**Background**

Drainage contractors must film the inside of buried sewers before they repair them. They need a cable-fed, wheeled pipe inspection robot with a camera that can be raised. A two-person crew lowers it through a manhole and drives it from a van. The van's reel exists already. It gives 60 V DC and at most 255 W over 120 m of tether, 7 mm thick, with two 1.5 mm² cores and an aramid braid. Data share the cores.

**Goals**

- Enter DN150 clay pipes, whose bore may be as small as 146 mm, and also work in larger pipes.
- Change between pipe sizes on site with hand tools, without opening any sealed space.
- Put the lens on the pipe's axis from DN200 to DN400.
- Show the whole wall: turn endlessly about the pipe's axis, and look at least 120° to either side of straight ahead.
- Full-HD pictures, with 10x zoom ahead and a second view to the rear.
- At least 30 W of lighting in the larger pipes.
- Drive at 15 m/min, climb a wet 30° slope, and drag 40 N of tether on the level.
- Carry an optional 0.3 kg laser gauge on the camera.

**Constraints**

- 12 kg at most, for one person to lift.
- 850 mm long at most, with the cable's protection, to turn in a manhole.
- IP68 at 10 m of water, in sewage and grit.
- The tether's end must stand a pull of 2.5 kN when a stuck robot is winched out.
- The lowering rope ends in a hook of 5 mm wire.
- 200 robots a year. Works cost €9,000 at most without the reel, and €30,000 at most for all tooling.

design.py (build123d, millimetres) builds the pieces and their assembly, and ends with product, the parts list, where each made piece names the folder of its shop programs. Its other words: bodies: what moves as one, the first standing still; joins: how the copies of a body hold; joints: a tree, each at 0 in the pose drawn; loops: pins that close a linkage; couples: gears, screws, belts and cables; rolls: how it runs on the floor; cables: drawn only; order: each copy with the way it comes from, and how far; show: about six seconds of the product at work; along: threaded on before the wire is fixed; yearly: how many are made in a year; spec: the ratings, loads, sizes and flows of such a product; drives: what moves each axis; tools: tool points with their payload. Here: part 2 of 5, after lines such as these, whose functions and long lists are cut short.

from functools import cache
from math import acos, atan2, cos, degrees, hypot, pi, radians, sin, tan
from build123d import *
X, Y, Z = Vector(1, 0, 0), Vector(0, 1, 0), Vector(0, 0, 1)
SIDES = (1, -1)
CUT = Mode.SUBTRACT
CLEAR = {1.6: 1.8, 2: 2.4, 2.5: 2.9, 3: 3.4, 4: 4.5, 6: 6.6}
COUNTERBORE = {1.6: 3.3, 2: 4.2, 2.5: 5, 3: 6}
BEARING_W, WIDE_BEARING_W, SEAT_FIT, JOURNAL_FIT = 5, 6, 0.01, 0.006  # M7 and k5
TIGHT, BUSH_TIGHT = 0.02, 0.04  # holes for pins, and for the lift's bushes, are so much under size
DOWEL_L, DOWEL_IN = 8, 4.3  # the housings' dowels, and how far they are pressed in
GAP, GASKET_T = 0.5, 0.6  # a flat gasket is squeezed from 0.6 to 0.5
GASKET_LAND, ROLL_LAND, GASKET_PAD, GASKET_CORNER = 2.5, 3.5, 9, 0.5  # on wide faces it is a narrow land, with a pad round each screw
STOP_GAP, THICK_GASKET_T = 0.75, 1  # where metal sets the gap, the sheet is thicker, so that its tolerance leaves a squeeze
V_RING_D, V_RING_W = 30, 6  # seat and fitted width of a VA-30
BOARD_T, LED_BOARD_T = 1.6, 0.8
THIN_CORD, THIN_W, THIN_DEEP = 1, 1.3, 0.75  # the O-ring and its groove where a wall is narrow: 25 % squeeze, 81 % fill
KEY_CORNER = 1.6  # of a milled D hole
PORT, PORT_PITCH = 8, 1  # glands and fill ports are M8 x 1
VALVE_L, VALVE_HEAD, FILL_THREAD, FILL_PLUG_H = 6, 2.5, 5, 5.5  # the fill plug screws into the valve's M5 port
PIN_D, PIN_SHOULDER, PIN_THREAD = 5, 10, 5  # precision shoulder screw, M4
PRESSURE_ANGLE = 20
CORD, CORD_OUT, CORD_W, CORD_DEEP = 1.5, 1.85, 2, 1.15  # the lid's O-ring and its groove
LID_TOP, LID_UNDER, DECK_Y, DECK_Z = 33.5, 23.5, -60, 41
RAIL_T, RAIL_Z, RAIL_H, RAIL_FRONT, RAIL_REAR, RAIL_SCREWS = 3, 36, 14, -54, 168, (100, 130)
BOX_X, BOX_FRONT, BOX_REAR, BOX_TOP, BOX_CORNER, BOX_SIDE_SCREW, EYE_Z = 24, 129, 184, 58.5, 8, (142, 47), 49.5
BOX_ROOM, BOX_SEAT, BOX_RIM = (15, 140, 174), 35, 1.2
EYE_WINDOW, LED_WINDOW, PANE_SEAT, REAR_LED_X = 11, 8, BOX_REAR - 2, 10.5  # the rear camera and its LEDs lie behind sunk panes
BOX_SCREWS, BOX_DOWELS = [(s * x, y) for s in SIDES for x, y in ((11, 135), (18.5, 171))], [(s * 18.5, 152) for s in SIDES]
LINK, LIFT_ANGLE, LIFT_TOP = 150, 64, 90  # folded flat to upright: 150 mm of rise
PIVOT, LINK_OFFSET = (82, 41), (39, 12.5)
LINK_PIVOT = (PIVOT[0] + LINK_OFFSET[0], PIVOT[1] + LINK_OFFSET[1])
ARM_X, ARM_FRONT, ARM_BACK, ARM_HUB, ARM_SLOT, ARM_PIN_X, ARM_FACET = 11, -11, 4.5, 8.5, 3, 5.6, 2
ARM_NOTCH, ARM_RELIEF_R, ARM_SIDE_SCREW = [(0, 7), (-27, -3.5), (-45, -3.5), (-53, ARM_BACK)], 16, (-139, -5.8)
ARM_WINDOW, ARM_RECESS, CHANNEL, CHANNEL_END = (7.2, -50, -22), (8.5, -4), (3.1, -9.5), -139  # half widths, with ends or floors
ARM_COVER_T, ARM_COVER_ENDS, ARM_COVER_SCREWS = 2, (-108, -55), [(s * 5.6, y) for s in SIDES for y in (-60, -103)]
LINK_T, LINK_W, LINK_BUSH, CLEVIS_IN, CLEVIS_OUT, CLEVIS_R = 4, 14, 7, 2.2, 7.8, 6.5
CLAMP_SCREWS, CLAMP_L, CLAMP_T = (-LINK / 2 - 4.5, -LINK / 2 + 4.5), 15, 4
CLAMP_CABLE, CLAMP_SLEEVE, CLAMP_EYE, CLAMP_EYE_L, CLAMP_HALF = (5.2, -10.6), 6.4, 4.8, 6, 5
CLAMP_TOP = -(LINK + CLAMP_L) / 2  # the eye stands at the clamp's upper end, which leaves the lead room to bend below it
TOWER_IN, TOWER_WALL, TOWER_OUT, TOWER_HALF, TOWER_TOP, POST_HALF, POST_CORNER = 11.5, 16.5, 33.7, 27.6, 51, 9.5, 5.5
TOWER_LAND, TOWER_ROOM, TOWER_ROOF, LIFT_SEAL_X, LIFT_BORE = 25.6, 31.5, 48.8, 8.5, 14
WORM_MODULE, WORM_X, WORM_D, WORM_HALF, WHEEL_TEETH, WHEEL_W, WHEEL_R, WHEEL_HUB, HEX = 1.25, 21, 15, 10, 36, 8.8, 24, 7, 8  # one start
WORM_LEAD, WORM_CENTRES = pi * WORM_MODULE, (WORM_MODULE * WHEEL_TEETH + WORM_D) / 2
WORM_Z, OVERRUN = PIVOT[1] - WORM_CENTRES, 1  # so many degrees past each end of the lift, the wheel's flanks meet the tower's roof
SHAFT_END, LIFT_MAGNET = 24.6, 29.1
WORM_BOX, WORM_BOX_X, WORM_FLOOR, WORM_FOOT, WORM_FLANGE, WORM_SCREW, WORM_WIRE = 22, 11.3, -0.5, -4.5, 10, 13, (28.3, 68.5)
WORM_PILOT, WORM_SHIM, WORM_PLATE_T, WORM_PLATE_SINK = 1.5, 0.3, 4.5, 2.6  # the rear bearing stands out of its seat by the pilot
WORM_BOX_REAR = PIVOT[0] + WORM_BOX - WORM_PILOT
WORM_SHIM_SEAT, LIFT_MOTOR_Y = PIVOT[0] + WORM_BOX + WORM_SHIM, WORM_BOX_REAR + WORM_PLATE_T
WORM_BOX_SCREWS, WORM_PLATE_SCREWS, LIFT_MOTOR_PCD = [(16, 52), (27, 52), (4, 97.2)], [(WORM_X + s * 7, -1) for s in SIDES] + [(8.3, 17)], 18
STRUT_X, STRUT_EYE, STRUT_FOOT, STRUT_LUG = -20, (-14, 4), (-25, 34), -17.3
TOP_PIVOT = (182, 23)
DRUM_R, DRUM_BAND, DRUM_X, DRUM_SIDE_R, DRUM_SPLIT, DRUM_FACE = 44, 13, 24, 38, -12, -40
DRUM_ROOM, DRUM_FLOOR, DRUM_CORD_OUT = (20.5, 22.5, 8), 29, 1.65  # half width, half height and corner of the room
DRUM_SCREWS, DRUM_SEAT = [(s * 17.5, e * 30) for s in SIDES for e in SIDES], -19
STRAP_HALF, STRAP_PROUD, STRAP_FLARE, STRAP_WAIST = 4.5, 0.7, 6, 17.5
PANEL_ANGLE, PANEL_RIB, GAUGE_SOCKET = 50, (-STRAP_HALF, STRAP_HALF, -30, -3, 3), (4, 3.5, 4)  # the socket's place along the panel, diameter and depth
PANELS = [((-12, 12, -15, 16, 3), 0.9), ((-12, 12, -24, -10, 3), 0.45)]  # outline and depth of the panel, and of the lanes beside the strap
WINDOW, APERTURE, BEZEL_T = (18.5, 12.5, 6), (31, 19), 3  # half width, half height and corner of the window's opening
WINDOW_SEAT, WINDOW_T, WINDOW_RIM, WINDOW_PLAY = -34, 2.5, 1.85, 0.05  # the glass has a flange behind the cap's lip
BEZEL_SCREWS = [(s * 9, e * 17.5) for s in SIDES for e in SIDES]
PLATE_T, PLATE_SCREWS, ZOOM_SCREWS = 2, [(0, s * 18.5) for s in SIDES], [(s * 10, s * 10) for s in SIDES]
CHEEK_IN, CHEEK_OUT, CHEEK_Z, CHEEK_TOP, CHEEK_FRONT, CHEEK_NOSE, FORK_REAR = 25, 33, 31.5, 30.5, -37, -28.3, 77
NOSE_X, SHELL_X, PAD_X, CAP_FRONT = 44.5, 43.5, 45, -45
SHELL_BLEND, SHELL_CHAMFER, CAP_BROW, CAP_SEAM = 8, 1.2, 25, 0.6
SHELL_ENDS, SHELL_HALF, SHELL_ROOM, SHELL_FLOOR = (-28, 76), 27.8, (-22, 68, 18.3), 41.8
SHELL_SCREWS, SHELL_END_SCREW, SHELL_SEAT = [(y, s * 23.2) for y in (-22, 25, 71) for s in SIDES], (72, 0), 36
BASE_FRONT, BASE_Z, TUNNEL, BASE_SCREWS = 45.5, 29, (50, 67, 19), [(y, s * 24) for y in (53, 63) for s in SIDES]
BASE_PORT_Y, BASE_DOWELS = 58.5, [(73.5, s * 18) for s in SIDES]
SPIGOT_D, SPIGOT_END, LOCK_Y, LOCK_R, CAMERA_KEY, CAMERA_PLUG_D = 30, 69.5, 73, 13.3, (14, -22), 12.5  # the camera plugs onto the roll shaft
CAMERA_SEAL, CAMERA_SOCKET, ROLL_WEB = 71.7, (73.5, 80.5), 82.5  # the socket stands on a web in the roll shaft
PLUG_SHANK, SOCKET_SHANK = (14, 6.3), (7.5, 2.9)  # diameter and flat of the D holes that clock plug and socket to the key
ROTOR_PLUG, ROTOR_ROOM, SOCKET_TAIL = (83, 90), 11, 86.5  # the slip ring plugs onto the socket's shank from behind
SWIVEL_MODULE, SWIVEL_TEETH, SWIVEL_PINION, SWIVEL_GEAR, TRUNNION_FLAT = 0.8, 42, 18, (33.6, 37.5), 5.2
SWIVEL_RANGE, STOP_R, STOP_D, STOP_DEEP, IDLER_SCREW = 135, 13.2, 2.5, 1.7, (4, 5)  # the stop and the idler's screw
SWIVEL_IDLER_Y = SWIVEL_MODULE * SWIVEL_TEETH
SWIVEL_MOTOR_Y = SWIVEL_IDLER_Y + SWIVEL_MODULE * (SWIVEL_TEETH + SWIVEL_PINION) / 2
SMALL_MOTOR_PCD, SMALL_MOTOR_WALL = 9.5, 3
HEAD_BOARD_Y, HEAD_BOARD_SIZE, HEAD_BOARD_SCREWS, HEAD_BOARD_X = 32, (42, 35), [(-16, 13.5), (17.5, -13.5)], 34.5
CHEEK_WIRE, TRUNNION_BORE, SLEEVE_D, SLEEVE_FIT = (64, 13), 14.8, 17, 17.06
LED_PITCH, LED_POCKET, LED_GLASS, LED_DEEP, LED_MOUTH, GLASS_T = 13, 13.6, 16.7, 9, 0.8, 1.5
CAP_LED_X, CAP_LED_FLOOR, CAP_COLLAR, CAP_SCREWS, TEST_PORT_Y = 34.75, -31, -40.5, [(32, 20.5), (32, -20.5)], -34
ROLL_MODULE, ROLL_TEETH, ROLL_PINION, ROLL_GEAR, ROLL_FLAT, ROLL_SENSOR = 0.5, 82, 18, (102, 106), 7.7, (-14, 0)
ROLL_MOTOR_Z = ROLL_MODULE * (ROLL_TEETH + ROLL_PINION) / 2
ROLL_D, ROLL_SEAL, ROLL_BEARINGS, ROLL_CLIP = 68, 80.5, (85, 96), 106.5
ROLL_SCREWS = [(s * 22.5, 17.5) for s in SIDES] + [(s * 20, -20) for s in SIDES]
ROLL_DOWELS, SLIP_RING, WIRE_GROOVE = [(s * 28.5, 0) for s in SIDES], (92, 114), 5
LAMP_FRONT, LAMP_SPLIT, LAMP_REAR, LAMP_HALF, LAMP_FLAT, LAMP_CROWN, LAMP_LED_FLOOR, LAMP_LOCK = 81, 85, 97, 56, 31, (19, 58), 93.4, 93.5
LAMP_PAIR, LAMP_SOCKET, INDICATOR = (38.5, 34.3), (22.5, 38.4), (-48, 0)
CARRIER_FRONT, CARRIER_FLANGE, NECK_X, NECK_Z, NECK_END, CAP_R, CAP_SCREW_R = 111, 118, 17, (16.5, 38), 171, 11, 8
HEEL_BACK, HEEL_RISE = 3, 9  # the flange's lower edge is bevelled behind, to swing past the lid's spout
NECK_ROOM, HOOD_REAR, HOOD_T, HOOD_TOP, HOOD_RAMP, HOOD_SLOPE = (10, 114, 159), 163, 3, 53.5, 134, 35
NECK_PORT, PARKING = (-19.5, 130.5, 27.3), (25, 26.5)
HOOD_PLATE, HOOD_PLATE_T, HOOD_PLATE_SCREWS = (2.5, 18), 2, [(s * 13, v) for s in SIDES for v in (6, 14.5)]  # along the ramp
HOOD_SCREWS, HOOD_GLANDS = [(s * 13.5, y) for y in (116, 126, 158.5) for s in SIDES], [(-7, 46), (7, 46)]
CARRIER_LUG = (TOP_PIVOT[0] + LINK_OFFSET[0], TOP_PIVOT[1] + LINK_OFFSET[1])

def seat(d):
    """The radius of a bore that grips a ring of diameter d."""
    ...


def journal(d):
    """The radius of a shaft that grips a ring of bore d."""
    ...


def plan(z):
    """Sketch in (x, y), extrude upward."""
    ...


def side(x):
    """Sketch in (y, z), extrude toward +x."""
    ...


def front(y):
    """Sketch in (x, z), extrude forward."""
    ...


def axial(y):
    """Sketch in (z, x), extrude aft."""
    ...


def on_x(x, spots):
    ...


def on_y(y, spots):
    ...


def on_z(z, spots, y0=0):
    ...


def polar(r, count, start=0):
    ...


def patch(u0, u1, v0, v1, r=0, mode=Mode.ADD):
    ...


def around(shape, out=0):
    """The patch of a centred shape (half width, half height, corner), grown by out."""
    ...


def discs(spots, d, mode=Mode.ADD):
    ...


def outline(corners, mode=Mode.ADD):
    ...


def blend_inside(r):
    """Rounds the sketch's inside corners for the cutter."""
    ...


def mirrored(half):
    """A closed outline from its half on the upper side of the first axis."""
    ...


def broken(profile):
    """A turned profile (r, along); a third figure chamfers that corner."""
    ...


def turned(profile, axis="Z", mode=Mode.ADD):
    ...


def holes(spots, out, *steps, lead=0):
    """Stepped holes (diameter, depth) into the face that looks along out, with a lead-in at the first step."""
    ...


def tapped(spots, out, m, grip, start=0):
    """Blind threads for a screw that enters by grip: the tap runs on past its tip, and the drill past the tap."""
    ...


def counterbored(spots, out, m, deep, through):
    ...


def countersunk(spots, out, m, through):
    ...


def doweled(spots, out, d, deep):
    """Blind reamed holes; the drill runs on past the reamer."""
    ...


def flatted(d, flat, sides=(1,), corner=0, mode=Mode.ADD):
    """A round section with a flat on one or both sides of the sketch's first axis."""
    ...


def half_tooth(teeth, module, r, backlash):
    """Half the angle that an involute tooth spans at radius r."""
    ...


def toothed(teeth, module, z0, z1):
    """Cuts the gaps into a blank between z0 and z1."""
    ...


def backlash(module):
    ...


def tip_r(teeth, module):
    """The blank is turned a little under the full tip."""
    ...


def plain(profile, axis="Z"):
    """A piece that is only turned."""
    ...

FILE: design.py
@cache
def make_deck_rail():
    with BuildPart() as rail:
        with BuildSketch(side(-RAIL_T / 2)):
            outline([(RAIL_FRONT, RAIL_Z - RAIL_H / 2), (RAIL_REAR, RAIL_Z - RAIL_H / 2), (RAIL_REAR - 12, RAIL_Z + RAIL_H / 2), (RAIL_FRONT, RAIL_Z + RAIL_H / 2)])
            fillet(vertices().filter_by(lambda v: v.X > 0), 2)
            discs([(RAIL_FRONT, RAIL_Z)], RAIL_H)
            discs([(RAIL_FRONT, RAIL_Z)], CLEAR[6], CUT)
            discs([(y, RAIL_Z) for y in RAIL_SCREWS], CLEAR[3], CUT)
        extrude(amount=RAIL_T)
    return rail.part


def clevis_pin(y, z):
    """The hole for a shoulder screw that enters a clevis from the left."""
    holes([(CLEVIS_OUT, y, z)], X, (PIN_D, PIN_SHOULDER), (4, 2 * CLEVIS_OUT))


REAR_LEDS = [(s * REAR_LED_X, EYE_Z) for s in SIDES]


def box_outline(inset=0):
    x, y0, y1, corner = BOX_X - inset, BOX_FRONT + inset, BOX_REAR - inset, BOX_CORNER - 0.6 * inset
    outline([(x - corner, y0), (x, y0 + corner), (x, y1), (-x, y1), (-x, y0 + corner), (corner - x, y0)])
    fillet(vertices(), 5 - inset)


@cache
def make_rear_housing():
    """It carries the link, so it stands on a metal rim and two dowels, with its gasket in a rebate."""
    with BuildPart() as box:
        with BuildSketch(plan(DECK_Z)):
            box_outline()
        extrude(amount=BOX_TOP - DECK_Z)
        chamfer(box.edges().group_by(Axis.Z)[-1], 2)
        with BuildSketch(plan(DECK_Z)):
            box_outline(BOX_RIM)
        extrude(amount=STOP_GAP, mode=CUT)
        with BuildSketch(side(-CLEVIS_OUT)):
            discs([LINK_PIVOT], 2 * CLEVIS_R)
            patch(LINK_PIVOT[0], BOX_FRONT + 3, LINK_PIVOT[1] - CLEVIS_R, BOX_TOP)
            patch(110, BOX_FRONT, BOX_TOP, BOX_TOP + 5, mode=CUT)
        extrude(amount=2 * CLEVIS_OUT)
        with BuildSketch(plan(LINK_PIVOT[1] - LINK_W / 2 - 1)):
            patch(-CLEVIS_IN, CLEVIS_IN, 110, BOX_FRONT + 1, 2.1)
        extrude(amount=25, mode=CUT)
        clevis_pin(*LINK_PIVOT)
        with BuildSketch(plan(DECK_Z)):
            patch(-BOX_ROOM[0], BOX_ROOM[0], *BOX_ROOM[1:], 2.1)
        extrude(amount=BOX_TOP - 2 - DECK_Z, mode=CUT)
        holes([(0, BOX_REAR, EYE_Z)], Y, (EYE_WINDOW, BOX_REAR - PANE_SEAT), (8, BOX_REAR - BOX_ROOM[2]))
        holes(on_y(BOX_REAR, REAR_LEDS), Y, (LED_WINDOW, BOX_REAR - PANE_SEAT), (5.1, BOX_REAR - BOX_ROOM[2]))
        tapped(on_z(DECK_Z + STOP_GAP, BOX_SCREWS), -Z, 3, 5.3)
        doweled(on_z(DECK_Z + STOP_GAP, BOX_DOWELS), -Z, 3 - TIGHT, DOWEL_IN)
        for s in SIDES:  # for a locating transmitter's bracket
            tapped(on_x(s * BOX_X, [BOX_SIDE_SCREW]), s * X, 3, 4)
    return box.part


@cache
def make_rear_gasket():
    with BuildPart() as gasket:
        with BuildSketch():
            box_outline(BOX_RIM + 0.2)
            patch(-BOX_ROOM[0], BOX_ROOM[0], BOX_ROOM[1], BOX_REAR - 5, 2.1, CUT)
            discs(BOX_SCREWS + BOX_DOWELS, 3.1, CUT)
        extrude(amount=THICK_GASKET_T / 2, both=True)
    return gasket.part


FILL_STUB = (-5, -1.3)
FILL_PLUG = [(0, FILL_STUB[0]), (FILL_THREAD / 2, FILL_STUB[0], 0.5), (FILL_THREAD / 2, FILL_STUB[1]), (1.9, FILL_STUB[1]), (1.9, 0), (10, 0, 0.4), (10, FILL_PLUG_H, 0.8), (0, FILL_PLUG_H)]
FILL_FLUTES = polar(11.2, 14)


@cache
def make_fill_plug():
    """A cap on the fill valve, and its second seal."""
    with BuildPart() as plug:
        turned(FILL_PLUG)
        with BuildSketch():
            discs(FILL_FLUTES, 4)
        extrude(amount=FILL_PLUG_H, mode=CUT)
        with BuildSketch():  # for its O-ring
            Circle(3 + CORD_W)
            Circle(3, mode=CUT)
        extrude(amount=CORD_DEEP, mode=CUT)
    return plug.part


# ---------------------------------------------------------------- lift
@cache
def make_lift_arm():
    """Drawn folded, from its pivot forward."""
    with BuildPart() as arm:
        # The left wall is notched for the link's lead and its guide.
        for x, back in ((-ARM_X, [(0, ARM_HUB), (-18, ARM_HUB), (-30, ARM_BACK)]), (0, ARM_NOTCH)):
            with BuildSketch(side(x)):
                outline([*back, (-LINK, ARM_BACK), (-LINK - 1, 0.1 - 8), (-LINK + 24, ARM_FRONT), (-18, ARM_FRONT), (1, 0.1 - ARM_HUB)])
                discs([(0, 0)], 2 * ARM_HUB)
                discs([(-LINK, 0)], 16)
                blend_inside(5.2)
            extrude(amount=ARM_X)
        with BuildSketch(front(0)):
            for s in SIDES:
                outline([(s * (ARM_X - ARM_FACET), ARM_FRONT), (s * ARM_X, ARM_FRONT), (s * ARM_X, ARM_FRONT + ARM_FACET)])
        extrude(amount=LINK, mode=CUT)
        with BuildSketch(side(LIFT_SEAL_X - 0.3)):  # clears the seal's boss
            Circle(ARM_RELIEF_R)
        extrude(amount=ARM_X, mode=CUT)
        with BuildSketch(side(STRUT_LUG)):
            discs([STRUT_EYE], 8)
        extrude(amount=-ARM_X - STRUT_LUG)
        # Folded, the link lies in the slot, its clamp in the window and its lead in the recess.
        with BuildSketch(plan(ARM_FRONT)):
            patch(-ARM_SLOT, ARM_SLOT, ARM_WINDOW[2] - 10, 15)
            patch(-ARM_WINDOW[0], ARM_WINDOW[0], *ARM_WINDOW[1:], 4.2)
        extrude(amount=25, mode=CUT)
        with BuildSketch(plan(ARM_RECESS[1])):
            patch(-ARM_RECESS[0], ARM_RECESS[0], CHANNEL_END, ARM_WINDOW[1] + 8, 4.2)
        extrude(amount=12, mode=CUT)
        with BuildSketch(plan(CHANNEL[1])):  # the camera lead's channel
            patch(-CHANNEL[0], CHANNEL[0], CHANNEL_END + 6, ARM_WINDOW[1] + 8, 3.05)
        extrude(amount=12, mode=CUT)
        holes([(ARM_X, 0, 0)], X, (10, 2 * ARM_X), lead=0.4)
        holes([(ARM_X, -LINK, 0)], X, (8 - TIGHT, 2 * ARM_X), lead=0.4)
        holes([(s * ARM_PIN_X, 0, ARM_HUB) for s in SIDES], Z, (3 - TIGHT, ARM_HUB - ARM_FRONT))
        holes([(STRUT_LUG, *STRUT_EYE)], -X, (PIN_D, PIN_SHOULDER - 5.4), (4, -ARM_SLOT - STRUT_LUG))
        tapped(on_z(ARM_RECESS[1], ARM_COVER_SCREWS), Z, 2, 3)
        for s in SIDES:  # for a lead guard
            tapped(on_x(s * ARM_X, [ARM_SIDE_SCREW]), s * X, 2.5, 6)
            holes(on_x(s * ARM_X, [ARM_SIDE_SCREW]), s * X, (2.5, 2), lead=1.55)
    return arm.part


ARM_COVER_TOP = ARM_RECESS[1] + ARM_COVER_T


@cache
def make_arm_cover():
    with BuildPart() as cover:
        with BuildSketch(plan(ARM_RECESS[1])):
            patch(0.3 - ARM_RECESS[0], ARM_RECESS[0] - 0.3, *ARM_COVER_ENDS, 1)
        extrude(amount=ARM_COVER_T)
        countersunk(on_z(ARM_COVER_TOP, ARM_COVER_SCREWS), Z, 2, ARM_COVER_T)
    return cover.part


@cache
def make_lift_link():
    with BuildPart() as link:
        with BuildSketch(side(-LINK_T / 2)):
            with Locations((-LINK / 2, 0)):
                SlotCenterToCenter(LINK, LINK_W)
            discs([(0, 0), (-LINK, 0)], LINK_BUSH - TIGHT, CUT)
            discs([(y, 0) for y in CLAMP_SCREWS], CLEAR[3], CUT)
        extrude(amount=LINK_T)
    return link.part


@cache
def make_cable_clamp():
    """An eye at the link's front edge. The lead slides in its sleeve as the lift folds, and passes beside the link, over the arm's hub."""
    (x, z), inner, outer = CLAMP_CABLE, LINK_T / 2, LINK_T / 2 + CLAMP_T
    left, right, bottom, heel = x - CLAMP_EYE, x + CLAMP_EYE, z - CLAMP_EYE, -LINK_W / 2 - 0.9
    with BuildPart() as clamp:
        with BuildSketch(front(CLAMP_TOP + CLAMP_L)):
            patch(inner, outer, -CLAMP_HALF, CLAMP_HALF)
        extrude(amount=CLAMP_L)
        with BuildSketch(front(CLAMP_TOP + CLAMP_EYE_L)) as section:
            outline([(inner, CLAMP_HALF), (outer, CLAMP_HALF), (outer, -3), (right, -3 - right + outer), (right, bottom), (left, bottom), (left, heel - inner + left), (inner, heel)])
            fillet(section.vertices().group_by(Axis.Y)[0], 3)
            blend_inside(2.1)
            discs([CLAMP_CABLE], CLAMP_SLEEVE - BUSH_TIGHT, CUT)
        extrude(amount=CLAMP_EYE_L)
        holes(on_x(outer, [(y, 0) for y in CLAMP_SCREWS]), X, (3, CLAMP_T))
    return clamp.part


SHAFT_R, HEX_START = 4.98, TOWER_WALL + 0.1
LIFT_SHAFT = [(0, -TOWER_WALL - 1), (SHAFT_R, -TOWER_WALL - 1, 0.6), (SHAFT_R, HEX_START - 0.8), (SHAFT_R - 0.3, HEX_START), (SHAFT_R - 0.3, SHAFT_END, 0.5),
              (2, SHAFT_END), (2, SHAFT_END - 3), (0, SHAFT_END - 3)]  # the taper leads it into the seal
# Brass keeps the angle sensor's magnet 2.5 mm from the steel
MAGNET_HOLDER = [(0, SHAFT_END - 2.5), (1.97, SHAFT_END - 2.5, 0.3), (1.97, SHAFT_END), (3.5, SHAFT_END), (3.5, LIFT_MAGNET, 0.3), (2.05, LIFT_MAGNET), (2.05, LIFT_MAGNET - 2), (0, LIFT_MAGNET - 2)]


@cache
def make_lift_shaft():
    with BuildPart() as shaft:
        turned(LIFT_SHAFT, "X")
        with BuildSketch(side(HEX_START)):
            Circle(6)
            RegularPolygon(HEX / 2 - 0.02, 6, major_radius=False, rotation=LIFT_ANGLE % 60, mode=CUT)
        extrude(amount=SHAFT_END - HEX_START, mode=CUT)
        holes([(s * ARM_PIN_X, 0, 5) for s in SIDES], Z, (3.02, 10))
    return shaft.part


@cache
def make_magnet_holder():
    return plain(MAGNET_HOLDER, "X")


WORM_TIP, WORM_ROOT = WORM_D / 2 + WORM_MODULE, WORM_D / 2 - 1.25 * WORM_MODULE
WORM_GAP = WORM_LEAD / 2 - 2.5 * WORM_MODULE * tan(radians(PRESSURE_ANGLE))  # at the root
WORM_SHOULDER = WORM_BOX - WIDE_BEARING_W
WORM = [(0, -WORM_BOX), (journal(8), -WORM_BOX, 0.4), (journal(8), -WORM_SHOULDER), (5.5, -WORM_SHOULDER), (5.5, -WORM_HALF), (WORM_TIP, -WORM_HALF), (WORM_TIP, WORM_HALF), (5.5, WORM_HALF),
        (5.5, WORM_SHOULDER), (journal(8), WORM_SHOULDER), (journal(8), WORM_BOX, 0.4), (2, WORM_BOX), (2, 9.5), (0, 9.5)]


def along_worm(half_section, turns):
    """A section in the worm's axial plane, swept along its helix."""
    with BuildSketch(Plane.XZ, mode=Mode.PRIVATE) as section:
        outline(mirrored(half_section))
    return Solid.sweep(section.sketch.face(), Wire([Edge.make_helix(WORM_LEAD, turns * WORM_LEAD, WORM_D / 2)]), is_frenet=True)


@cache
def make_worm():
    with BuildPart() as worm:
        turned(WORM)
        flare = (WORM_TIP + 0.3 - WORM_ROOT) * tan(radians(PRESSURE_ANGLE))
        turn = along_worm([(WORM_ROOT, WORM_GAP / 2), (WORM_TIP + 0.3, WORM_GAP / 2 + flare)], 1)
        for k in range(-4, 4):
            add(turn.moved(Pos(0, 0, k * WORM_LEAD)), mode=CUT)
        holes([(5.5, 0, WORM_SCREW)], X, (3, 4.5))
    return worm.part


SECTOR_WAY = LIFT_TOP / 2 - LIFT_ANGLE - 90  # it hangs straight down at half lift

@cache
def make_worm_wheel():
    """A throated quadrant: its teeth wrap the worm, and touch it along a line."""
    z0, z1, pitch_r, flank = WORM_X - WHEEL_W / 2, WORM_X + WHEEL_W / 2, WORM_MODULE * WHEEL_TEETH / 2, TOWER_ROOF - PIVOT[1]
    out = Vector(1, 0).rotate(Axis.Z, 180 - LIFT_TOP / 2 - OVERRUN)
    along = out.rotate(Axis.Z, -90)
    with BuildPart() as wheel:
        with BuildSketch(Plane.XZ):
            outline(broken([(0, z0), (WHEEL_R, z0, 1), (WHEEL_R, z1, 1), (0, z1)]))
            discs([(WORM_CENTRES, WORM_X)], WORM_D - 2 * WORM_MODULE + 0.1, CUT)
        revolve(axis=Axis.Z)
        with BuildSketch(Plane.XY.rotated((0, 0, SECTOR_WAY))):
            outline([(0, 0)] + mirrored([(v.X, v.Y) for v in (out * (WHEEL_HUB - 0.1), out * flank + along * 6, out * flank + along * 2 * WHEEL_R)]))
            patch(0.5 * WHEEL_R, 2 * WHEEL_R, -0.8 * WHEEL_R, 0.8 * WHEEL_R)
            Circle(WHEEL_HUB)
            RegularPolygon(HEX / 2, 6, major_radius=False, rotation=-SECTOR_WAY, mode=CUT)
        extrude(amount=z1, mode=Mode.INTERSECT)
        rows = [(r, pi / WHEEL_TEETH - half_tooth(WHEEL_TEETH, WORM_MODULE, r, 2 * backlash(WORM_MODULE))) for r in (pitch_r + k * WORM_MODULE for k in (-1.25, -0.6, 0, 0.6, 1.3))]
        gap = along_worm([(WORM_CENTRES - r * cos(angle), r * sin(angle)) for r, angle in rows], 1 / 3)
        gap = Plane((0, -WORM_CENTRES, WORM_X), Y, X).location * Pos(0, 0, -WORM_LEAD / 6) * Rot(0, 0, -60) * gap
        for k in range(-9, 5):
            add(Rot(0, 0, (k + 0.5) * 360 / WHEEL_TEETH) * gap, mode=CUT)
    return wheel.part


@cache
def make_worm_housing():
    y, left, right, room = PIVOT[0], WORM_X - WORM_BOX_X, WORM_X + WORM_BOX_X, WORM_TIP + 0.55
    with BuildPart() as housing:
        for floor, start in ((WORM_FLOOR, y - WORM_BOX - 3), (WORM_FOOT, y + WORM_BOX - 9), (LID_UNDER - WORM_FLANGE, WORM_BOX_SCREWS[0][1] - 4)):
            with BuildSketch(plan(floor)):
                patch(left, right, start, WORM_BOX_REAR)
            extrude(amount=LID_UNDER - floor)
        with BuildSketch(plan(LID_UNDER - WORM_FLANGE)):
            patch(0, WORM_X, WORM_BOX_SCREWS[2][1] - 4.5, WORM_BOX_REAR)
        extrude(amount=WORM_FLANGE)
        with BuildSketch(plan(WORM_Z - room)):
            patch(WORM_X - room, WORM_X + room, y - WORM_SHOULDER - 1, y + WORM_SHOULDER + 1, 3.2)
        extrude(amount=LID_UNDER, mode=CUT)
        holes([(WORM_X, WORM_BOX_REAR, WORM_Z)], Y, (19 - SEAT_FIT, 2 * WORM_BOX - WORM_PILOT), (14, 2 * WORM_BOX + 3), lead=0.4)
        holes(on_z(LID_UNDER, WORM_BOX_SCREWS), Z, (CLEAR[3], WORM_FLANGE))
        holes(on_z(WORM_FLOOR, [WORM_WIRE]), -Z, (2.6, WORM_Z - WORM_FLOOR))
        tapped(on_y(WORM_BOX_REAR, WORM_PLATE_SCREWS), Y, 2.5, 4.1)
    return housing.part


@cache
def make_lift_motor_plate():
    """Its recess centres it on the worm's rear bearing, and is bored in line with the motor's pilot. A shim, picked on assembly, takes up the bearings' end play."""
    with BuildPart() as plate:
        with BuildSketch(front(LIFT_MOTOR_Y)):
            patch(WORM_PLATE_SCREWS[2][0] - 3.8, WORM_X + 11, WORM_FOOT - 0.5, LID_UNDER - 0.7, 2)
        extrude(amount=WORM_PLATE_T)
        holes([(WORM_X, WORM_BOX_REAR, WORM_Z)], -Y, (19, WORM_SHIM_SEAT - WORM_BOX_REAR), (12, WORM_PLATE_T))
        counterbored(on_y(LIFT_MOTOR_Y, WORM_PLATE_SCREWS), Y, 2.5, WORM_PLATE_SINK, WORM_PLATE_T)
        holes(lift_motor_screws(WORM_BOX_REAR), -Y, (4.6, WORM_SHIM_SEAT - WORM_BOX_REAR))
        countersunk(lift_motor_screws(WORM_SHIM_SEAT), -Y, 2, WORM_PLATE_T)
    return plate.part


def lift_motor_screws(y):
    return [(WORM_X + u, y, WORM_Z + v) for u, v in polar(LIFT_MOTOR_PCD / 2, 4, 45)]


# ---------------------------------------------------------------- carrier
def cap_screws(s, x):
    return [(s * x, TOP_PIVOT[0] + v, TOP_PIVOT[1] + u) for u, v in polar(CAP_SCREW_R, 3)]


def small_motor_screws(u, v):
    return [(u + s * SMALL_MOTOR_PCD / 2, v) for s in SIDES]


NECK_BEND, NECK_WIRE = (7.8, 9), (7.8, 21.2)


@cache
def make_carrier():
    (py, pz), (ly, lz) = TOP_PIVOT, CARRIER_LUG
    root = [(CARRIER_FRONT, 5), (CARRIER_FLANGE, 5), (CARRIER_FLANGE, NECK_Z[0])]
    with BuildPart() as carrier:
        with BuildSketch(side(-NECK_X)):
            outline(root + [(py, NECK_Z[0]), (py + 7, pz - 8), (ly - 16, lz - 6), (ly, lz - 6), (ly, NECK_Z[1]), (CARRIER_FRONT, NECK_Z[1])])
            discs([TOP_PIVOT], 2 * CAP_R)
            discs([CARRIER_LUG], 2 * CLEVIS_R)
            blend_inside(6.5)
        extrude(amount=2 * NECK_X)
        with BuildSketch(plan(0)):
            for s in SIDES:
                outline([(s * NECK_X, ly - 18), (s * CLEVIS_OUT, ly - 7.8), (s * CLEVIS_OUT, ly + 8), (s * NECK_X, ly + 8)])
            patch(-TOWER_IN, TOWER_IN, NECK_END, ly - 16, 3.2)
            patch(-CLEVIS_IN, CLEVIS_IN, ly - 10, ly + 10, 2.1)
        extrude(amount=50, mode=CUT)
        with BuildSketch(front(CARRIER_FLANGE)):
            Circle(ROLL_D / 2)
            discs([PARKING], 14)  # an ear for the socket in which the lamp plug is parked
            patch(0, PARKING[0], PARKING[1], PARKING[1] + 7)
        extrude(amount=CARRIER_FLANGE - CARRIER_FRONT)
        with BuildSketch(side(-ROLL_D / 2)):
            outline([(CARRIER_FLANGE - HEEL_BACK, -ROLL_D / 2), (CARRIER_FLANGE, -ROLL_D / 2), (CARRIER_FLANGE, HEEL_RISE - ROLL_D / 2)])
        extrude(amount=ROLL_D, mode=CUT)
        with BuildSketch(side(NECK_PORT[0])):  # a pad for the roll room's fill valve
            outline(root + [(NECK_PORT[1] + 10.5, z) for z in NECK_Z] + [(CARRIER_FRONT, NECK_Z[1])])
            blend_inside(6.5)
        extrude(amount=-NECK_X - NECK_PORT[0])
        with BuildSketch(plan(NECK_Z[0] + 1.7)):  # for the roll motor
            patch(-NECK_ROOM[0], NECK_ROOM[0], *NECK_ROOM[1:], 3.2)
        extrude(amount=25, mode=CUT)
        with BuildSketch(front(CARRIER_FRONT)):  # for the slip ring's leads, whose spout it keeps from turning
            with BuildLine():
                Polyline((0, 0), NECK_BEND, NECK_WIRE)
            trace(line_width=4.4)
            discs([(0, 0), NECK_BEND, NECK_WIRE], 4.4)
        extrude(amount=-WIRE_GROOVE, mode=CUT)
        holes([(0, CARRIER_FRONT, 0)], -Y, (12.5, SLIP_RING[1] + 0.2 - CARRIER_FRONT), lead=0.4)
        holes(on_y(CARRIER_FRONT, [PARKING]), -Y, (PORT, CARRIER_FLANGE - CARRIER_FRONT))
        holes([NECK_PORT], -X, (PORT, -NECK_PORT[0] - NECK_ROOM[0]))
        holes(on_y(CARRIER_FRONT, ROLL_DOWELS), -Y, (3.02, CARRIER_FLANGE - CARRIER_FRONT), lead=0.3)
        holes(on_y(CARRIER_FRONT, [ROLL_SENSOR]), -Y, (4, 3))
        holes([(0, CARRIER_FRONT, ROLL_MOTOR_Z)], -Y, (5.5, SMALL_MOTOR_WALL))
        counterbored(on_y(CARRIER_FRONT, small_motor_screws(0, ROLL_MOTOR_Z)), -Y, 1.6, 1.7, SMALL_MOTOR_WALL)
        holes(on_y(CARRIER_FLANGE, ROLL_SCREWS), Y, (CLEAR[3], CARRIER_FLANGE - CARRIER_FRONT))
        tapped(on_z(NECK_Z[1], HOOD_SCREWS), Z, 2.5, 4.5)
        for s in SIDES:
            holes([(s * NECK_X, *TOP_PIVOT)], s * X, (11, NECK_X - TOWER_IN), lead=0.4)
            holes(cap_screws(s, NECK_X), s * X, (2, NECK_X - TOWER_IN))
        clevis_pin(*CARRIER_LUG)
    return carrier.part


HOOD_BASE = NECK_Z[1] + GAP
HOOD_CREST = HOOD_RAMP + (HOOD_TOP - HOOD_BASE - HOOD_T) / tan(radians(HOOD_SLOPE))
RAMP = Pos(0, HOOD_RAMP, HOOD_BASE + HOOD_T) * Rot(HOOD_SLOPE, 0, 0)
RAMP_OUT, RAMP_SCREWS = Z.rotate(Axis.X, HOOD_SLOPE), [(RAMP * Pos(*spot)).position for spot in HOOD_PLATE_SCREWS]


@cache
def make_hood():
    with BuildPart() as hood:
        with BuildSketch(side(-NECK_X)):
            outline([(CARRIER_FRONT, HOOD_BASE), (HOOD_REAR, HOOD_BASE), (HOOD_REAR, HOOD_TOP), (HOOD_CREST, HOOD_TOP), (HOOD_RAMP, HOOD_BASE + HOOD_T), (CARRIER_FRONT, HOOD_BASE + HOOD_T)])
            blend_inside(6.5)
        extrude(amount=2 * NECK_X)
        with BuildSketch(plan(HOOD_BASE)):
            patch(-NECK_ROOM[0] - 1.2, NECK_ROOM[0] + 1.2, HOOD_REAR - 14, HOOD_REAR - 6, 2.1)
        extrude(amount=12, mode=CUT)
        holes(on_y(HOOD_REAR, HOOD_GLANDS), Y, (PORT, 8.5))
        holes(on_z(HOOD_BASE, HOOD_SCREWS[:4]), -Z, (CLEAR[2.5], HOOD_T))
        counterbored(on_z(HOOD_TOP, HOOD_SCREWS[4:]), Z, 2.5, 3, HOOD_TOP - HOOD_BASE)
        tapped(RAMP_SCREWS, RAMP_OUT, 2, 3)
    return hood.part


@cache
def make_hood_plate():
    """A skid on the hood's ramp, which meets the pipe's crown first."""
    with BuildPart() as plate:
        with BuildSketch():
            patch(-NECK_X, NECK_X, *HOOD_PLATE, 2)
        extrude(amount=HOOD_PLATE_T)
        countersunk(on_z(HOOD_PLATE_T, HOOD_PLATE_SCREWS), Z, 2, HOOD_PLATE_T)
    return plate.part


@cache
def make_hood_gasket():
    with BuildPart() as gasket:
        with BuildSketch():
            patch(-NECK_X, NECK_X, CARRIER_FRONT, HOOD_REAR)
            patch(-NECK_ROOM[0], NECK_ROOM[0], *NECK_ROOM[1:], 3.2, CUT)
            discs(HOOD_SCREWS, CLEAR[2.5], CUT)
        extrude(amount=GASKET_T / 2, both=True)
    return gasket.part


PIVOT_CAP = [(4.02, ARM_X + 0.1, 0.4), (5.49, ARM_X + 0.1, 0.3), (5.49, NECK_X), (CAP_R, NECK_X), (CAP_R, NECK_X + 3, 0.4), (4.02, NECK_X + 3, 0.4)]


@cache
def make_pivot_cap():
    with BuildPart() as cap:
        turned(PIVOT_CAP)
        counterbored(on_z(NECK_X + 3, polar(CAP_SCREW_R, 3)), Z, 2, 2, 3)
    return cap.part


# ---------------------------------------------------------------- roll
ROLL_REAR, ROLL_ROOM = CARRIER_FRONT - GAP, ROLL_BEARINGS[1] + BEARING_W
ROLL_R, ROLL_FLANGE = ROLL_D / 2 - 0.03, FORK_REAR + 3
ROLL_TRACK = (10, ROLL_FLANGE + 0.4, ROLL_BEARINGS[0])  # ground and hard-chromed
# The lamp ring slides on from the front, as far as the collar
ROLL_HOUSING = [(32.5, ROLL_SEAL), (32.5, 79), (ROLL_R, 79, 0.5), (ROLL_R, LAMP_LOCK - 2), (33, LAMP_LOCK - 2), (33, LAMP_LOCK + 2), (ROLL_R, LAMP_LOCK + 2),
                (ROLL_R, LAMP_REAR), (35.5, LAMP_REAR), (35.5, LAMP_REAR + 2, 0.5), (ROLL_R, LAMP_REAR + 2), (ROLL_R, ROLL_REAR, 0.5), (22.5, ROLL_REAR), (22.5, ROLL_ROOM),
                (seat(26), ROLL_ROOM, 0.3), (seat(26), ROLL_BEARINGS[1]), (11.5, ROLL_BEARINGS[1]), (11.5, ROLL_BEARINGS[0] + BEARING_W), (seat(26), ROLL_BEARINGS[0] + BEARING_W), (seat(26), ROLL_SEAL, 0.4)]
ROLL_SHAFT = [(CAMERA_PLUG_D / 2, SPIGOT_END, 0.5), (SPIGOT_D / 2 - 0.02, SPIGOT_END, 0.4), (SPIGOT_D / 2 - 0.02, LOCK_Y - 2.05), (LOCK_R, LOCK_Y - 2.05), (LOCK_R, LOCK_Y + 2.05),
              (SPIGOT_D / 2 - 0.02, LOCK_Y + 2.05), (SPIGOT_D / 2 - 0.02, FORK_REAR), (32, FORK_REAR, 0.4), (32, ROLL_FLANGE, 0.3), (ROLL_TRACK[0] + 0.4, ROLL_FLANGE), ROLL_TRACK[:2], (*ROLL_TRACK[::2], 0.3),
              (journal(17), ROLL_BEARINGS[0]), (journal(17), ROLL_ROOM), (8.5, ROLL_ROOM + 0.3), (8.5, ROLL_CLIP), (8.1, ROLL_CLIP), (8.1, ROLL_CLIP + 1.1), (8.5, ROLL_CLIP + 1.1), (8.5, 109, 0.4), (6.5, 109),
              (6.5, ROTOR_PLUG[1] + 0.5), (ROTOR_ROOM / 2, ROTOR_PLUG[1] + 0.5), (ROTOR_ROOM / 2, ROLL_WEB), (2.5, ROLL_WEB), (2.5, CAMERA_SOCKET[1]), (CAMERA_PLUG_D / 2, CAMERA_SOCKET[1])]


@cache
def make_roll_housing():
    with BuildPart() as housing:
        turned(ROLL_HOUSING, "Y")
        with BuildSketch(front(ROLL_FLANGE + V_RING_W)):
            Circle(V_RING_D / 2 + 6.5)
            Circle(V_RING_D / 2, mode=CUT)
        extrude(amount=V_RING_W, mode=CUT)
        with BuildSketch(front(ROLL_REAR)):
            with Locations((0, ROLL_MOTOR_Z - 4)):
                SlotCenterToCenter(8, 12.5, rotation=90)
        extrude(amount=ROLL_REAR - ROLL_ROOM, mode=CUT)
        doweled([(0, ROLL_ROOM, ROLL_MOTOR_Z)], Y, LINK_BUSH - TIGHT, LINK_T)
        tapped(on_y(ROLL_REAR, ROLL_SCREWS), Y, 3, 4.5)
        doweled(on_y(ROLL_REAR, ROLL_DOWELS), Y, 3 - TIGHT, 5.5)
    return housing.part


@cache
def make_roll_gasket():
    with BuildPart() as gasket:
        with BuildSketch(front(0)):
            Circle(ROLL_D / 2)
            Circle(ROLL_D / 2 - ROLL_LAND, mode=CUT)
            with Locations((0, ROLL_MOTOR_Z - 4)):
                SlotCenterToCenter(8, 12.5, rotation=90, mode=CUT)
            discs(ROLL_SCREWS + ROLL_DOWELS, GASKET_PAD)
            blend_inside(GASKET_CORNER)
            discs(ROLL_SCREWS + ROLL_DOWELS, CLEAR[3], CUT)
        extrude(amount=GASKET_T / 2, both=True)
    return gasket.part


@cache
def make_roll_shaft():
    with BuildPart() as shaft:
        turned(ROLL_SHAFT, "Y")
        with BuildSketch(plan(ROLL_FLAT)):
            patch(-6, 6, ROLL_ROOM, ROLL_REAR)
        extrude(amount=2, mode=CUT)
        with BuildSketch(axial(CAMERA_SOCKET[1])):
            flatted(*SOCKET_SHANK, corner=KEY_CORNER)
        extrude(amount=ROLL_WEB - CAMERA_SOCKET[1], mode=CUT)
        holes(on_y(ROLL_FLANGE, [CAMERA_KEY]), Y, (4 - TIGHT, ROLL_FLANGE - FORK_REAR))
    return shaft.part


ROLL_TIP = tip_r(ROLL_TEETH, ROLL_MODULE)
ROLL_WHEEL = [(7, ROLL_ROOM), (9.8, ROLL_ROOM), (9.8, ROLL_GEAR[0]), (ROLL_TIP, ROLL_GEAR[0]), (ROLL_TIP, ROLL_GEAR[1]), (10.5, ROLL_GEAR[1]), (10.5, ROLL_CLIP), (7, ROLL_CLIP)]
SWIVEL_TIP = tip_r(SWIVEL_TEETH, SWIVEL_MODULE)
SWIVEL_WHEEL = [(4.5, CHEEK_OUT), (7.3, CHEEK_OUT), (7.3, SWIVEL_GEAR[0]), (SWIVEL_TIP, SWIVEL_GEAR[0]), (SWIVEL_TIP, SWIVEL_GEAR[1]), (4.5, SWIVEL_GEAR[1])]
IDLER_END = CHEEK_OUT + IDLER_SCREW[1] - 0.1
SWIVEL_IDLER = [(IDLER_SCREW[0] / 2, CHEEK_OUT + 0.1, 0.2), (4.5, CHEEK_OUT + 0.1), (4.5, SWIVEL_GEAR[0]), (SWIVEL_TIP, SWIVEL_GEAR[0]), (SWIVEL_TIP, SWIVEL_GEAR[1]),
                (4.5, SWIVEL_GEAR[1]), (4.5, IDLER_END), (IDLER_SCREW[0] / 2, IDLER_END, 0.2)]
PINION_W, PINION_L, PINION_SET = 4, 7.4, 5.7


def pinion_blank(teeth, module, nose):
    return [*nose, (tip_r(teeth, module), 0), (tip_r(teeth, module), PINION_W), (3.7, PINION_W), (3.7, PINION_L, 0.2), (1.5, PINION_L, 0.2)]


SWIVEL_PINION_BLANK = pinion_blank(SWIVEL_PINION, SWIVEL_MODULE, [(1.5, 0, 0.2)])
# A journal ahead of the teeth runs in a bush, and keeps the tooth force off the gearhead
ROLL_PINION_BLANK = pinion_blank(ROLL_PINION, ROLL_MODULE, [(1.5, 0.7), (1.4, 0.7), (1.4, 0), (0, 0), (0, -4.7), (2.48, -4.7, 0.4), (2.48, 0)])


@cache
def make_roll_gear():
    with BuildPart() as gear:
        turned(ROLL_WHEEL)
        with BuildSketch(plan(ROLL_ROOM)):
            flatted(17.02, ROLL_FLAT + 0.02)
        extrude(amount=ROLL_CLIP - ROLL_ROOM, mode=CUT)
        holes([(0, ROLL_SENSOR[0], ROLL_GEAR[1])], Z, (4, 2))
        toothed(ROLL_TEETH, ROLL_MODULE, *ROLL_GEAR)
    return gear.part


@cache
def make_swivel_gear():
    with BuildPart() as gear:
        turned(SWIVEL_WHEEL)
        with BuildSketch(plan(CHEEK_OUT)):
            flatted(12.03, TRUNNION_FLAT + 0.02)
        extrude(amount=SWIVEL_GEAR[1] - CHEEK_OUT, mode=CUT)
        holes([(0, STOP_R, SWIVEL_GEAR[1])], Z, (STOP_D - TIGHT, SWIVEL_GEAR[1] - SWIVEL_GEAR[0]))
        toothed(SWIVEL_TEETH, SWIVEL_MODULE, *SWIVEL_GEAR)
    return gear.part


@cache
def make_swivel_idler():
    with BuildPart() as gear:
        turned(SWIVEL_IDLER)
        toothed(SWIVEL_TEETH, SWIVEL_MODULE, *SWIVEL_GEAR)
    return gear.part


def pinion(teeth, module, blank):
    with BuildPart() as gear:
        turned(blank)
        holes([(3.7, 0, PINION_SET)], X, (2, 3))
        toothed(teeth, module, 0, PINION_W)
    return gear.part


@cache
def make_roll_pinion():
    return pinion(ROLL_PINION, ROLL_MODULE, ROLL_PINION_BLANK)


@cache
def make_swivel_pinion():
    return pinion(SWIVEL_PINION, SWIVEL_MODULE, SWIVEL_PINION_BLANK)


# ---------------------------------------------------------------- fork
def cheek_section(inner, outer):
    """Cheek, cover and lamp cap share one 45 degree facet above and below."""
    ridge = CHEEK_TOP + CHEEK_Z
    start = [(inner, CHEEK_Z), (CHEEK_TOP, CHEEK_Z)] if inner < CHEEK_TOP else [(inner, ridge - inner)]
    return mirrored(start + [(outer, ridge - outer)])


def led_slot(spot, width, angle=90, mode=Mode.ADD):
    with Locations(spot):
        SlotCenterToCenter(LED_PITCH, width, rotation=angle, mode=mode)


def led_mouths(y, slots, width):
    """Chamfers the mouths of lamp windows in a face that looks forward."""
    for spot, angle in slots:
        with BuildSketch(front(y)) as mouth:
            led_slot(spot, width + 2 * LED_MOUTH, angle)
        extrude(mouth.sketch, -LED_MOUTH, taper=45, mode=CUT)


def tunnel_path(out):
    """The tunnel's outline, grown by out."""
    return TUNNEL[0] - out, TUNNEL[1] + out, -TUNNEL[2] - out, TUNNEL[2] + out, 4.2 + out


BULKHEAD = SPIGOT_END - 0.2


@cache
def make_fork_base():
    """The cheeks lie on it metal to metal, on dowels. Its bulkhead and potted plug keep the camera shut when it is taken off."""
    with BuildPart() as base:
        with BuildSketch(side(-CHEEK_IN)):
            patch(BASE_FRONT, FORK_REAR, -BASE_Z, BASE_Z, 1.5)
            patch(*tunnel_path(0), CUT)
        extrude(amount=2 * CHEEK_IN)
        holes([(0, FORK_REAR, 0)], Y, (SPIGOT_D, FORK_REAR - BULKHEAD), lead=0.4)
        with BuildSketch(axial(TUNNEL[1])):
            flatted(*PLUG_SHANK, corner=KEY_CORNER)
        extrude(amount=BULKHEAD - TUNNEL[1], mode=CUT)
        holes(on_y(FORK_REAR, [CAMERA_KEY]), Y, (4.1, 9.5), lead=0.3)
        holes([(0, BASE_PORT_Y, BASE_Z)], Z, (PORT, BASE_Z - TUNNEL[2]))
        for s in SIDES:
            with BuildSketch(side(s * CHEEK_IN)):
                patch(*tunnel_path(CORD_OUT + CORD_W / 2))
                patch(*tunnel_path(CORD_OUT - CORD_W / 2), CUT)
            extrude(amount=-s * CORD_DEEP, mode=CUT)
            tapped(on_x(s * CHEEK_IN, BASE_SCREWS), s * X, 3, 5.2)
            doweled(on_x(s * CHEEK_IN, BASE_DOWELS), s * X, 3 - TIGHT, DOWEL_IN)
            holes([(0, LOCK_Y, s * BASE_Z)], s * Z, (4, BASE_Z - LOCK_R))
    return base.part


# The trunnion's O-ring runs in this stainless sleeve, which leads it in at 20 degrees and leaves the drum a gap of 0.2 against grit
TRUNNION_SLEEVE = [(TRUNNION_BORE / 2 + 0.3, DRUM_X + 0.2), (11, DRUM_X + 0.2, 0.2), (11, CHEEK_IN), (SLEEVE_FIT / 2, CHEEK_IN), (SLEEVE_FIT / 2, CHEEK_OUT - BEARING_W - 0.2, 0.3),
                   (TRUNNION_BORE / 2, CHEEK_OUT - BEARING_W - 0.2), (TRUNNION_BORE / 2, CHEEK_IN)]


@cache
def make_trunnion_sleeve():
    return plain(TRUNNION_SLEEVE)


BOARD_POSTS = [(HEAD_BOARD_Y + u, v) for u, v in HEAD_BOARD_SCREWS]
LED_WIRE_X, LED_WIRE_Y = 30, -19.8


@cache
def make_cheek():
    with BuildPart() as cheek:
        with BuildSketch(front(FORK_REAR)):
            outline(cheek_section(CHEEK_IN, CHEEK_OUT))
        extrude(amount=FORK_REAR - CHEEK_NOSE)
        with BuildSketch(front(CHEEK_NOSE)):
            outline(cheek_section(CHEEK_IN, NOSE_X))
        extrude(amount=CHEEK_NOSE - CHEEK_FRONT)
        with BuildSketch(side(CHEEK_OUT)):
            discs(BOARD_POSTS, 5)
        extrude(amount=HEAD_BOARD_X - CHEEK_OUT)
        with BuildSketch(front(CHEEK_FRONT)):  # the cap clamps the glass and its gasket on this collar
            led_slot((CAP_LED_X, 0), LED_GLASS - 0.1)
        extrude(amount=CHEEK_FRONT - CAP_COLLAR)
        with BuildSketch(front(CAP_LED_FLOOR)):
            led_slot((CAP_LED_X, 0), LED_POCKET)
        extrude(amount=CAP_LED_FLOOR - CAP_COLLAR, mode=CUT)
        with BuildSketch(side(CHEEK_OUT)):  # the swivel's stop pin runs in this, and so spares the camera's lead
            with BuildLine(mode=Mode.PRIVATE) as swing:
                CenterArc((0, 0), STOP_R, -SWIVEL_RANGE - 2, 2 * SWIVEL_RANGE + 4)
            SlotArc(swing.wire(), STOP_D + 0.6)
        extrude(amount=-STOP_DEEP, mode=CUT)
        holes([(CHEEK_OUT, 0, 0)], X, (21 - SEAT_FIT, BEARING_W), (SLEEVE_D, CHEEK_OUT - CHEEK_IN), lead=0.4)
        doweled(on_x(CHEEK_IN, BASE_DOWELS), -X, 3.02, 4)
        holes([(CHEEK_IN, SWIVEL_MOTOR_Y, 0)], -X, (13.2, CHEEK_OUT - CHEEK_IN - SMALL_MOTOR_WALL), (5.5, CHEEK_OUT - CHEEK_IN))
        counterbored(on_x(CHEEK_OUT, small_motor_screws(SWIVEL_MOTOR_Y, 0)), X, 1.6, 1.7, SMALL_MOTOR_WALL)
        counterbored(on_x(CHEEK_OUT, BASE_SCREWS), X, 3, 3.2, CHEEK_OUT - CHEEK_IN)
        tapped([(CHEEK_OUT, SWIVEL_IDLER_Y, 0)], X, 3, 4)
        tapped(on_x(CHEEK_OUT, SHELL_SCREWS + [SHELL_END_SCREW]), X, 2.5, 3)
        tapped(on_x(HEAD_BOARD_X, BOARD_POSTS), X, 2, 3.4)
        tapped(on_y(CHEEK_FRONT, CAP_SCREWS), -Y, 2.5, 4.8)
        holes([(LED_WIRE_X, CAP_LED_FLOOR, 0)], -Y, (2.5, LED_WIRE_Y - CAP_LED_FLOOR + 1.5))
        holes([(CHEEK_OUT, LED_WIRE_Y, 0)], X, (3.3, CHEEK_OUT - LED_WIRE_X + 1))
        holes(on_x(CHEEK_OUT, [CHEEK_WIRE]), X, (4.5, CHEEK_OUT - CHEEK_IN))
        holes([(NOSE_X, TEST_PORT_Y, 0)], X, (3, 4))  # leak test port
    return cheek.part


@cache
def make_cheek_cover():
    inner = CHEEK_OUT + GAP
    with BuildPart() as cover:
        with BuildSketch(front(SHELL_ENDS[1])) as section:
            outline(cheek_section(inner, SHELL_X))
            fillet(section.vertices().group_by(Axis.X)[-1], SHELL_BLEND)
            patch(inner, SHELL_X, -SHELL_HALF, SHELL_HALF, mode=Mode.INTERSECT)
        extrude(amount=SHELL_ENDS[1] - SHELL_ENDS[0])
        with BuildSketch():
            outline([(SHELL_X - SHELL_CHAMFER, SHELL_ENDS[1]), (SHELL_X, SHELL_ENDS[1]), (SHELL_X, SHELL_ENDS[1] - SHELL_CHAMFER)])
        extrude(amount=SHELL_HALF, both=True, mode=CUT)
        with BuildSketch(side(SHELL_X)):
            patch(-23, 14, -14, 14, 5.5)
        extrude(amount=PAD_X - SHELL_X)
        chamfer(cover.edges().group_by(Axis.X)[-1], PAD_X - SHELL_X - 0.1)
        for half, floor in ((SHELL_ROOM[2], 39.5), (13, SHELL_FLOOR)):
            with BuildSketch(side(inner)):
                patch(*SHELL_ROOM[:2], -half, half, 4.2)
            extrude(amount=floor - inner, mode=CUT)
        counterbored(on_x(SHELL_X, SHELL_SCREWS), X, 2.5, SHELL_X - SHELL_SEAT, 10)
        counterbored(on_x(SHELL_X, [SHELL_END_SCREW]), X, 2.5, SHELL_X - SHELL_SEAT - 6, 10)
    return cover.part


@cache
def make_cheek_gasket():
    with BuildPart() as gasket:
        with BuildSketch(side(0)):
            patch(*SHELL_ENDS, -SHELL_HALF, SHELL_HALF)
            offset(amount=-GASKET_LAND, mode=CUT)
            discs(SHELL_SCREWS + [SHELL_END_SCREW], GASKET_PAD)
            discs(BASE_SCREWS, COUNTERBORE[3] + 2 * GASKET_LAND)
            patch(*SHELL_ENDS, -SHELL_HALF, SHELL_HALF, mode=Mode.INTERSECT)
            blend_inside(GASKET_CORNER)
            discs(SHELL_SCREWS + [SHELL_END_SCREW], CLEAR[2.5], CUT)
        extrude(amount=GASKET_T / 2, both=True)
    return gasket.part


CAP_GLASS, CAP_CHAMFER = CAP_COLLAR - STOP_GAP, 1.8


@cache
def make_lamp_cap():
    with BuildPart() as cap:
        with BuildSketch(front(CHEEK_FRONT)):
            outline(cheek_section(CHEEK_IN, NOSE_X))
        extrude(amount=CHEEK_FRONT - CAP_FRONT)
        chamfer(cap.edges().group_by(Axis.Y)[0].filter_by(lambda e: e.center().X > CHEEK_IN + 1), CAP_CHAMFER)
        chamfer(cap.edges().group_by(Axis.Y)[-1].filter_by(lambda e: e.center().X > CHEEK_IN + 1), CAP_SEAM)
        with BuildSketch(side(CHEEK_IN)):
            for s in SIDES:
                outline([(CAP_FRONT, s * CAP_BROW), (CAP_FRONT + CHEEK_Z - CAP_BROW, s * CHEEK_Z), (CAP_FRONT, s * CHEEK_Z)])
        extrude(amount=NOSE_X - CHEEK_IN, mode=CUT)
        for width, y in ((LED_POCKET, CAP_FRONT), (LED_GLASS + 0.1, CAP_GLASS - GLASS_T)):
            with BuildSketch(front(CHEEK_FRONT)):
                led_slot((CAP_LED_X, 0), width)
            extrude(amount=CHEEK_FRONT - y, mode=CUT)
        led_mouths(CAP_FRONT, [((CAP_LED_X, 0), 90)], LED_POCKET)
        counterbored(on_y(CAP_FRONT, CAP_SCREWS), -Y, 2.5, 2.8, 8)
    return cap.part


@cache
def make_cap_gasket():
    with BuildPart() as gasket:
        with BuildSketch(front(0)):
            led_slot((CAP_LED_X, 0), LED_GLASS - 0.1)
            led_slot((CAP_LED_X, 0), LED_POCKET, mode=CUT)
        extrude(amount=THICK_GASKET_T / 2, both=True)
    return gasket.part

# ---------------------------------------------------------------- lens drum
TRUNNION_SEAL = 26.4


def trunnion(s, clip):
    """From the drum's side outward: O-ring groove, bearing seat, circlip groove. The ring turns, so it is squeezed by 11 % only."""
    shoulder, r, neck, groove = CHEEK_OUT - BEARING_W, journal(12), TRUNNION_BORE / 2 - 0.15, TRUNNION_BORE / 2 - 1.33
    rows = [(neck, DRUM_X), (neck, TRUNNION_SEAL - 1), (groove, TRUNNION_SEAL - 1), (groove, TRUNNION_SEAL + 1), (neck, TRUNNION_SEAL + 1), (neck, shoulder), (r, shoulder),
            (r, clip), (5.75, clip), (5.75, clip + 1.1), (r, clip + 1.1), (r, clip + 2.1, 0.3)]
    return [(across, s * x, *rest) for across, x, *rest in rows]


TRUNNION_END, LEAD_END, LEAD_BORE = SWIVEL_GEAR[1] + 2.1, CHEEK_OUT + 2.1, 7
DRUM_RIM = [(DRUM_SIDE_R, DRUM_X), (DRUM_R, DRUM_BAND), (DRUM_R, -DRUM_BAND), (DRUM_SIDE_R, -DRUM_X)]
LENS_DRUM = [(0, DRUM_BAND), (LEAD_BORE / 2, DRUM_BAND), (LEAD_BORE / 2, LEAD_END), *trunnion(1, CHEEK_OUT)[::-1], *DRUM_RIM,
             *trunnion(-1, SWIVEL_GEAR[1]), (2, -TRUNNION_END), (2, 2 - TRUNNION_END), (0, 2 - TRUNNION_END)]
DRUM_CAP = [(0, DRUM_X), *DRUM_RIM, (0, -DRUM_X)]
GLASS_Y = WINDOW_SEAT - WINDOW_T  # the front of the glass's flange


def panel_way(s):
    return Vector(0, -cos(radians(PANEL_ANGLE)), s * sin(radians(PANEL_ANGLE)))


@cache
def make_lens_drum():
    """It has both trunnions, and opens forward. Its cap lies on it metal to metal, over an O-ring."""
    with BuildPart() as drum:
        turned(LENS_DRUM, "X")
        split(bisect_by=front(DRUM_SPLIT), keep=Keep.BOTTOM)
        with BuildSketch(front(DRUM_FLOOR)):
            patch(*around(DRUM_ROOM))
        extrude(amount=DRUM_FLOOR - DRUM_SPLIT, mode=CUT)
        with BuildSketch(front(DRUM_SPLIT)):
            patch(*around(DRUM_ROOM, DRUM_CORD_OUT + THIN_W / 2))
            patch(*around(DRUM_ROOM, DRUM_CORD_OUT - THIN_W / 2), CUT)
        extrude(amount=-THIN_DEEP, mode=CUT)
        with BuildSketch(plan(TRUNNION_FLAT)):
            patch(-TRUNNION_END, -CHEEK_OUT, -5, 5)
        extrude(amount=2, mode=CUT)
        tapped(on_y(DRUM_SPLIT, DRUM_SCREWS), -Y, 3, 5)
        tapped(on_y(DRUM_FLOOR, PLATE_SCREWS), -Y, 2.5, 3)
    return drum.part


@cache
def make_drum_cap():
    """The window goes in from behind, so that the gas presses it onto its O-ring."""
    with BuildPart() as cap:
        turned(DRUM_CAP, "X")
        split(bisect_by=front(DRUM_SPLIT), keep=Keep.TOP)
        split(bisect_by=front(DRUM_FACE - STRAP_PROUD), keep=Keep.BOTTOM)
        # A strap flares out of the window's edge, and runs up into a shallow panel, above and below.
        with BuildSketch(front(DRUM_FACE)):
            for s in SIDES:
                patch(s * STRAP_HALF, s * DRUM_R, -DRUM_R, DRUM_R)
            patch(-STRAP_HALF - STRAP_FLARE, STRAP_HALF + STRAP_FLARE, -STRAP_WAIST, STRAP_WAIST, mode=CUT)
            discs([(s * (STRAP_HALF + STRAP_FLARE), e * STRAP_WAIST) for s in SIDES for e in SIDES], 2 * STRAP_FLARE)
        extrude(amount=STRAP_PROUD, mode=CUT)
        for s in SIDES:
            tangent = Plane(panel_way(s) * DRUM_R, s * X, panel_way(s))
            for shape, deep in PANELS:
                with BuildSketch(tangent, mode=Mode.PRIVATE) as panel:
                    patch(*shape)
                    patch(*PANEL_RIB, CUT)
                core = Cylinder(DRUM_R - deep, 2 * DRUM_X, rotation=(0, 90, 0), mode=Mode.PRIVATE)
                add(extrude(panel.sketch, -8, mode=Mode.PRIVATE) - core, mode=CUT)
            holes([tangent.from_local_coords((0, GAUGE_SOCKET[0], 0))], panel_way(s), GAUGE_SOCKET[1:])  # locates the optional laser gauge
        for shape, floor in ((around(DRUM_ROOM), WINDOW_SEAT), (around(WINDOW, WINDOW_RIM + 0.15), GLASS_Y - WINDOW_PLAY),
                             (around(WINDOW, THIN_W), GLASS_Y - THIN_DEEP), (around(WINDOW), -DRUM_R)):
            with BuildSketch(front(DRUM_SPLIT)):
                patch(*shape)
            extrude(amount=DRUM_SPLIT - floor, mode=CUT)
        tapped(on_y(WINDOW_SEAT, BEZEL_SCREWS), Y, 2, 3)
        counterbored(on_y(DRUM_FACE, DRUM_SCREWS), -Y, 3, DRUM_SEAT - DRUM_FACE, DRUM_SPLIT - DRUM_FACE)
    return cap.part


@cache
def make_bezel():
    """Four screws draw it down on its seat behind the window, and so squeeze the window's O-ring by a quarter."""
    with BuildPart() as bezel:
        with BuildSketch(front(WINDOW_SEAT)):
            patch(*around(DRUM_ROOM, -0.3))
            RectangleRounded(*APERTURE, 3.2, mode=CUT)
            discs(BEZEL_SCREWS, CLEAR[2], CUT)
        extrude(amount=-BEZEL_T)
    return bezel.part


@cache
def make_camera_plate():
    with BuildPart() as plate:
        with BuildSketch(front(DRUM_FLOOR)):
            patch(*around(DRUM_ROOM, -0.3))
            discs(PLATE_SCREWS, CLEAR[2.5], CUT)
        extrude(amount=PLATE_T)
        countersunk(on_y(DRUM_FLOOR, ZOOM_SCREWS), Y, 2, PLATE_T)
    return plate.part


# ---------------------------------------------------------------- auxiliary lamp ring
LAMP_PAIRS = [((s * LAMP_PAIR[0], e * LAMP_PAIR[1]), degrees(atan2(s, -e))) for s in SIDES for e in SIDES]
LAMP_GLASS = LAMP_LED_FLOOR - LED_BOARD_T - LED_DEEP
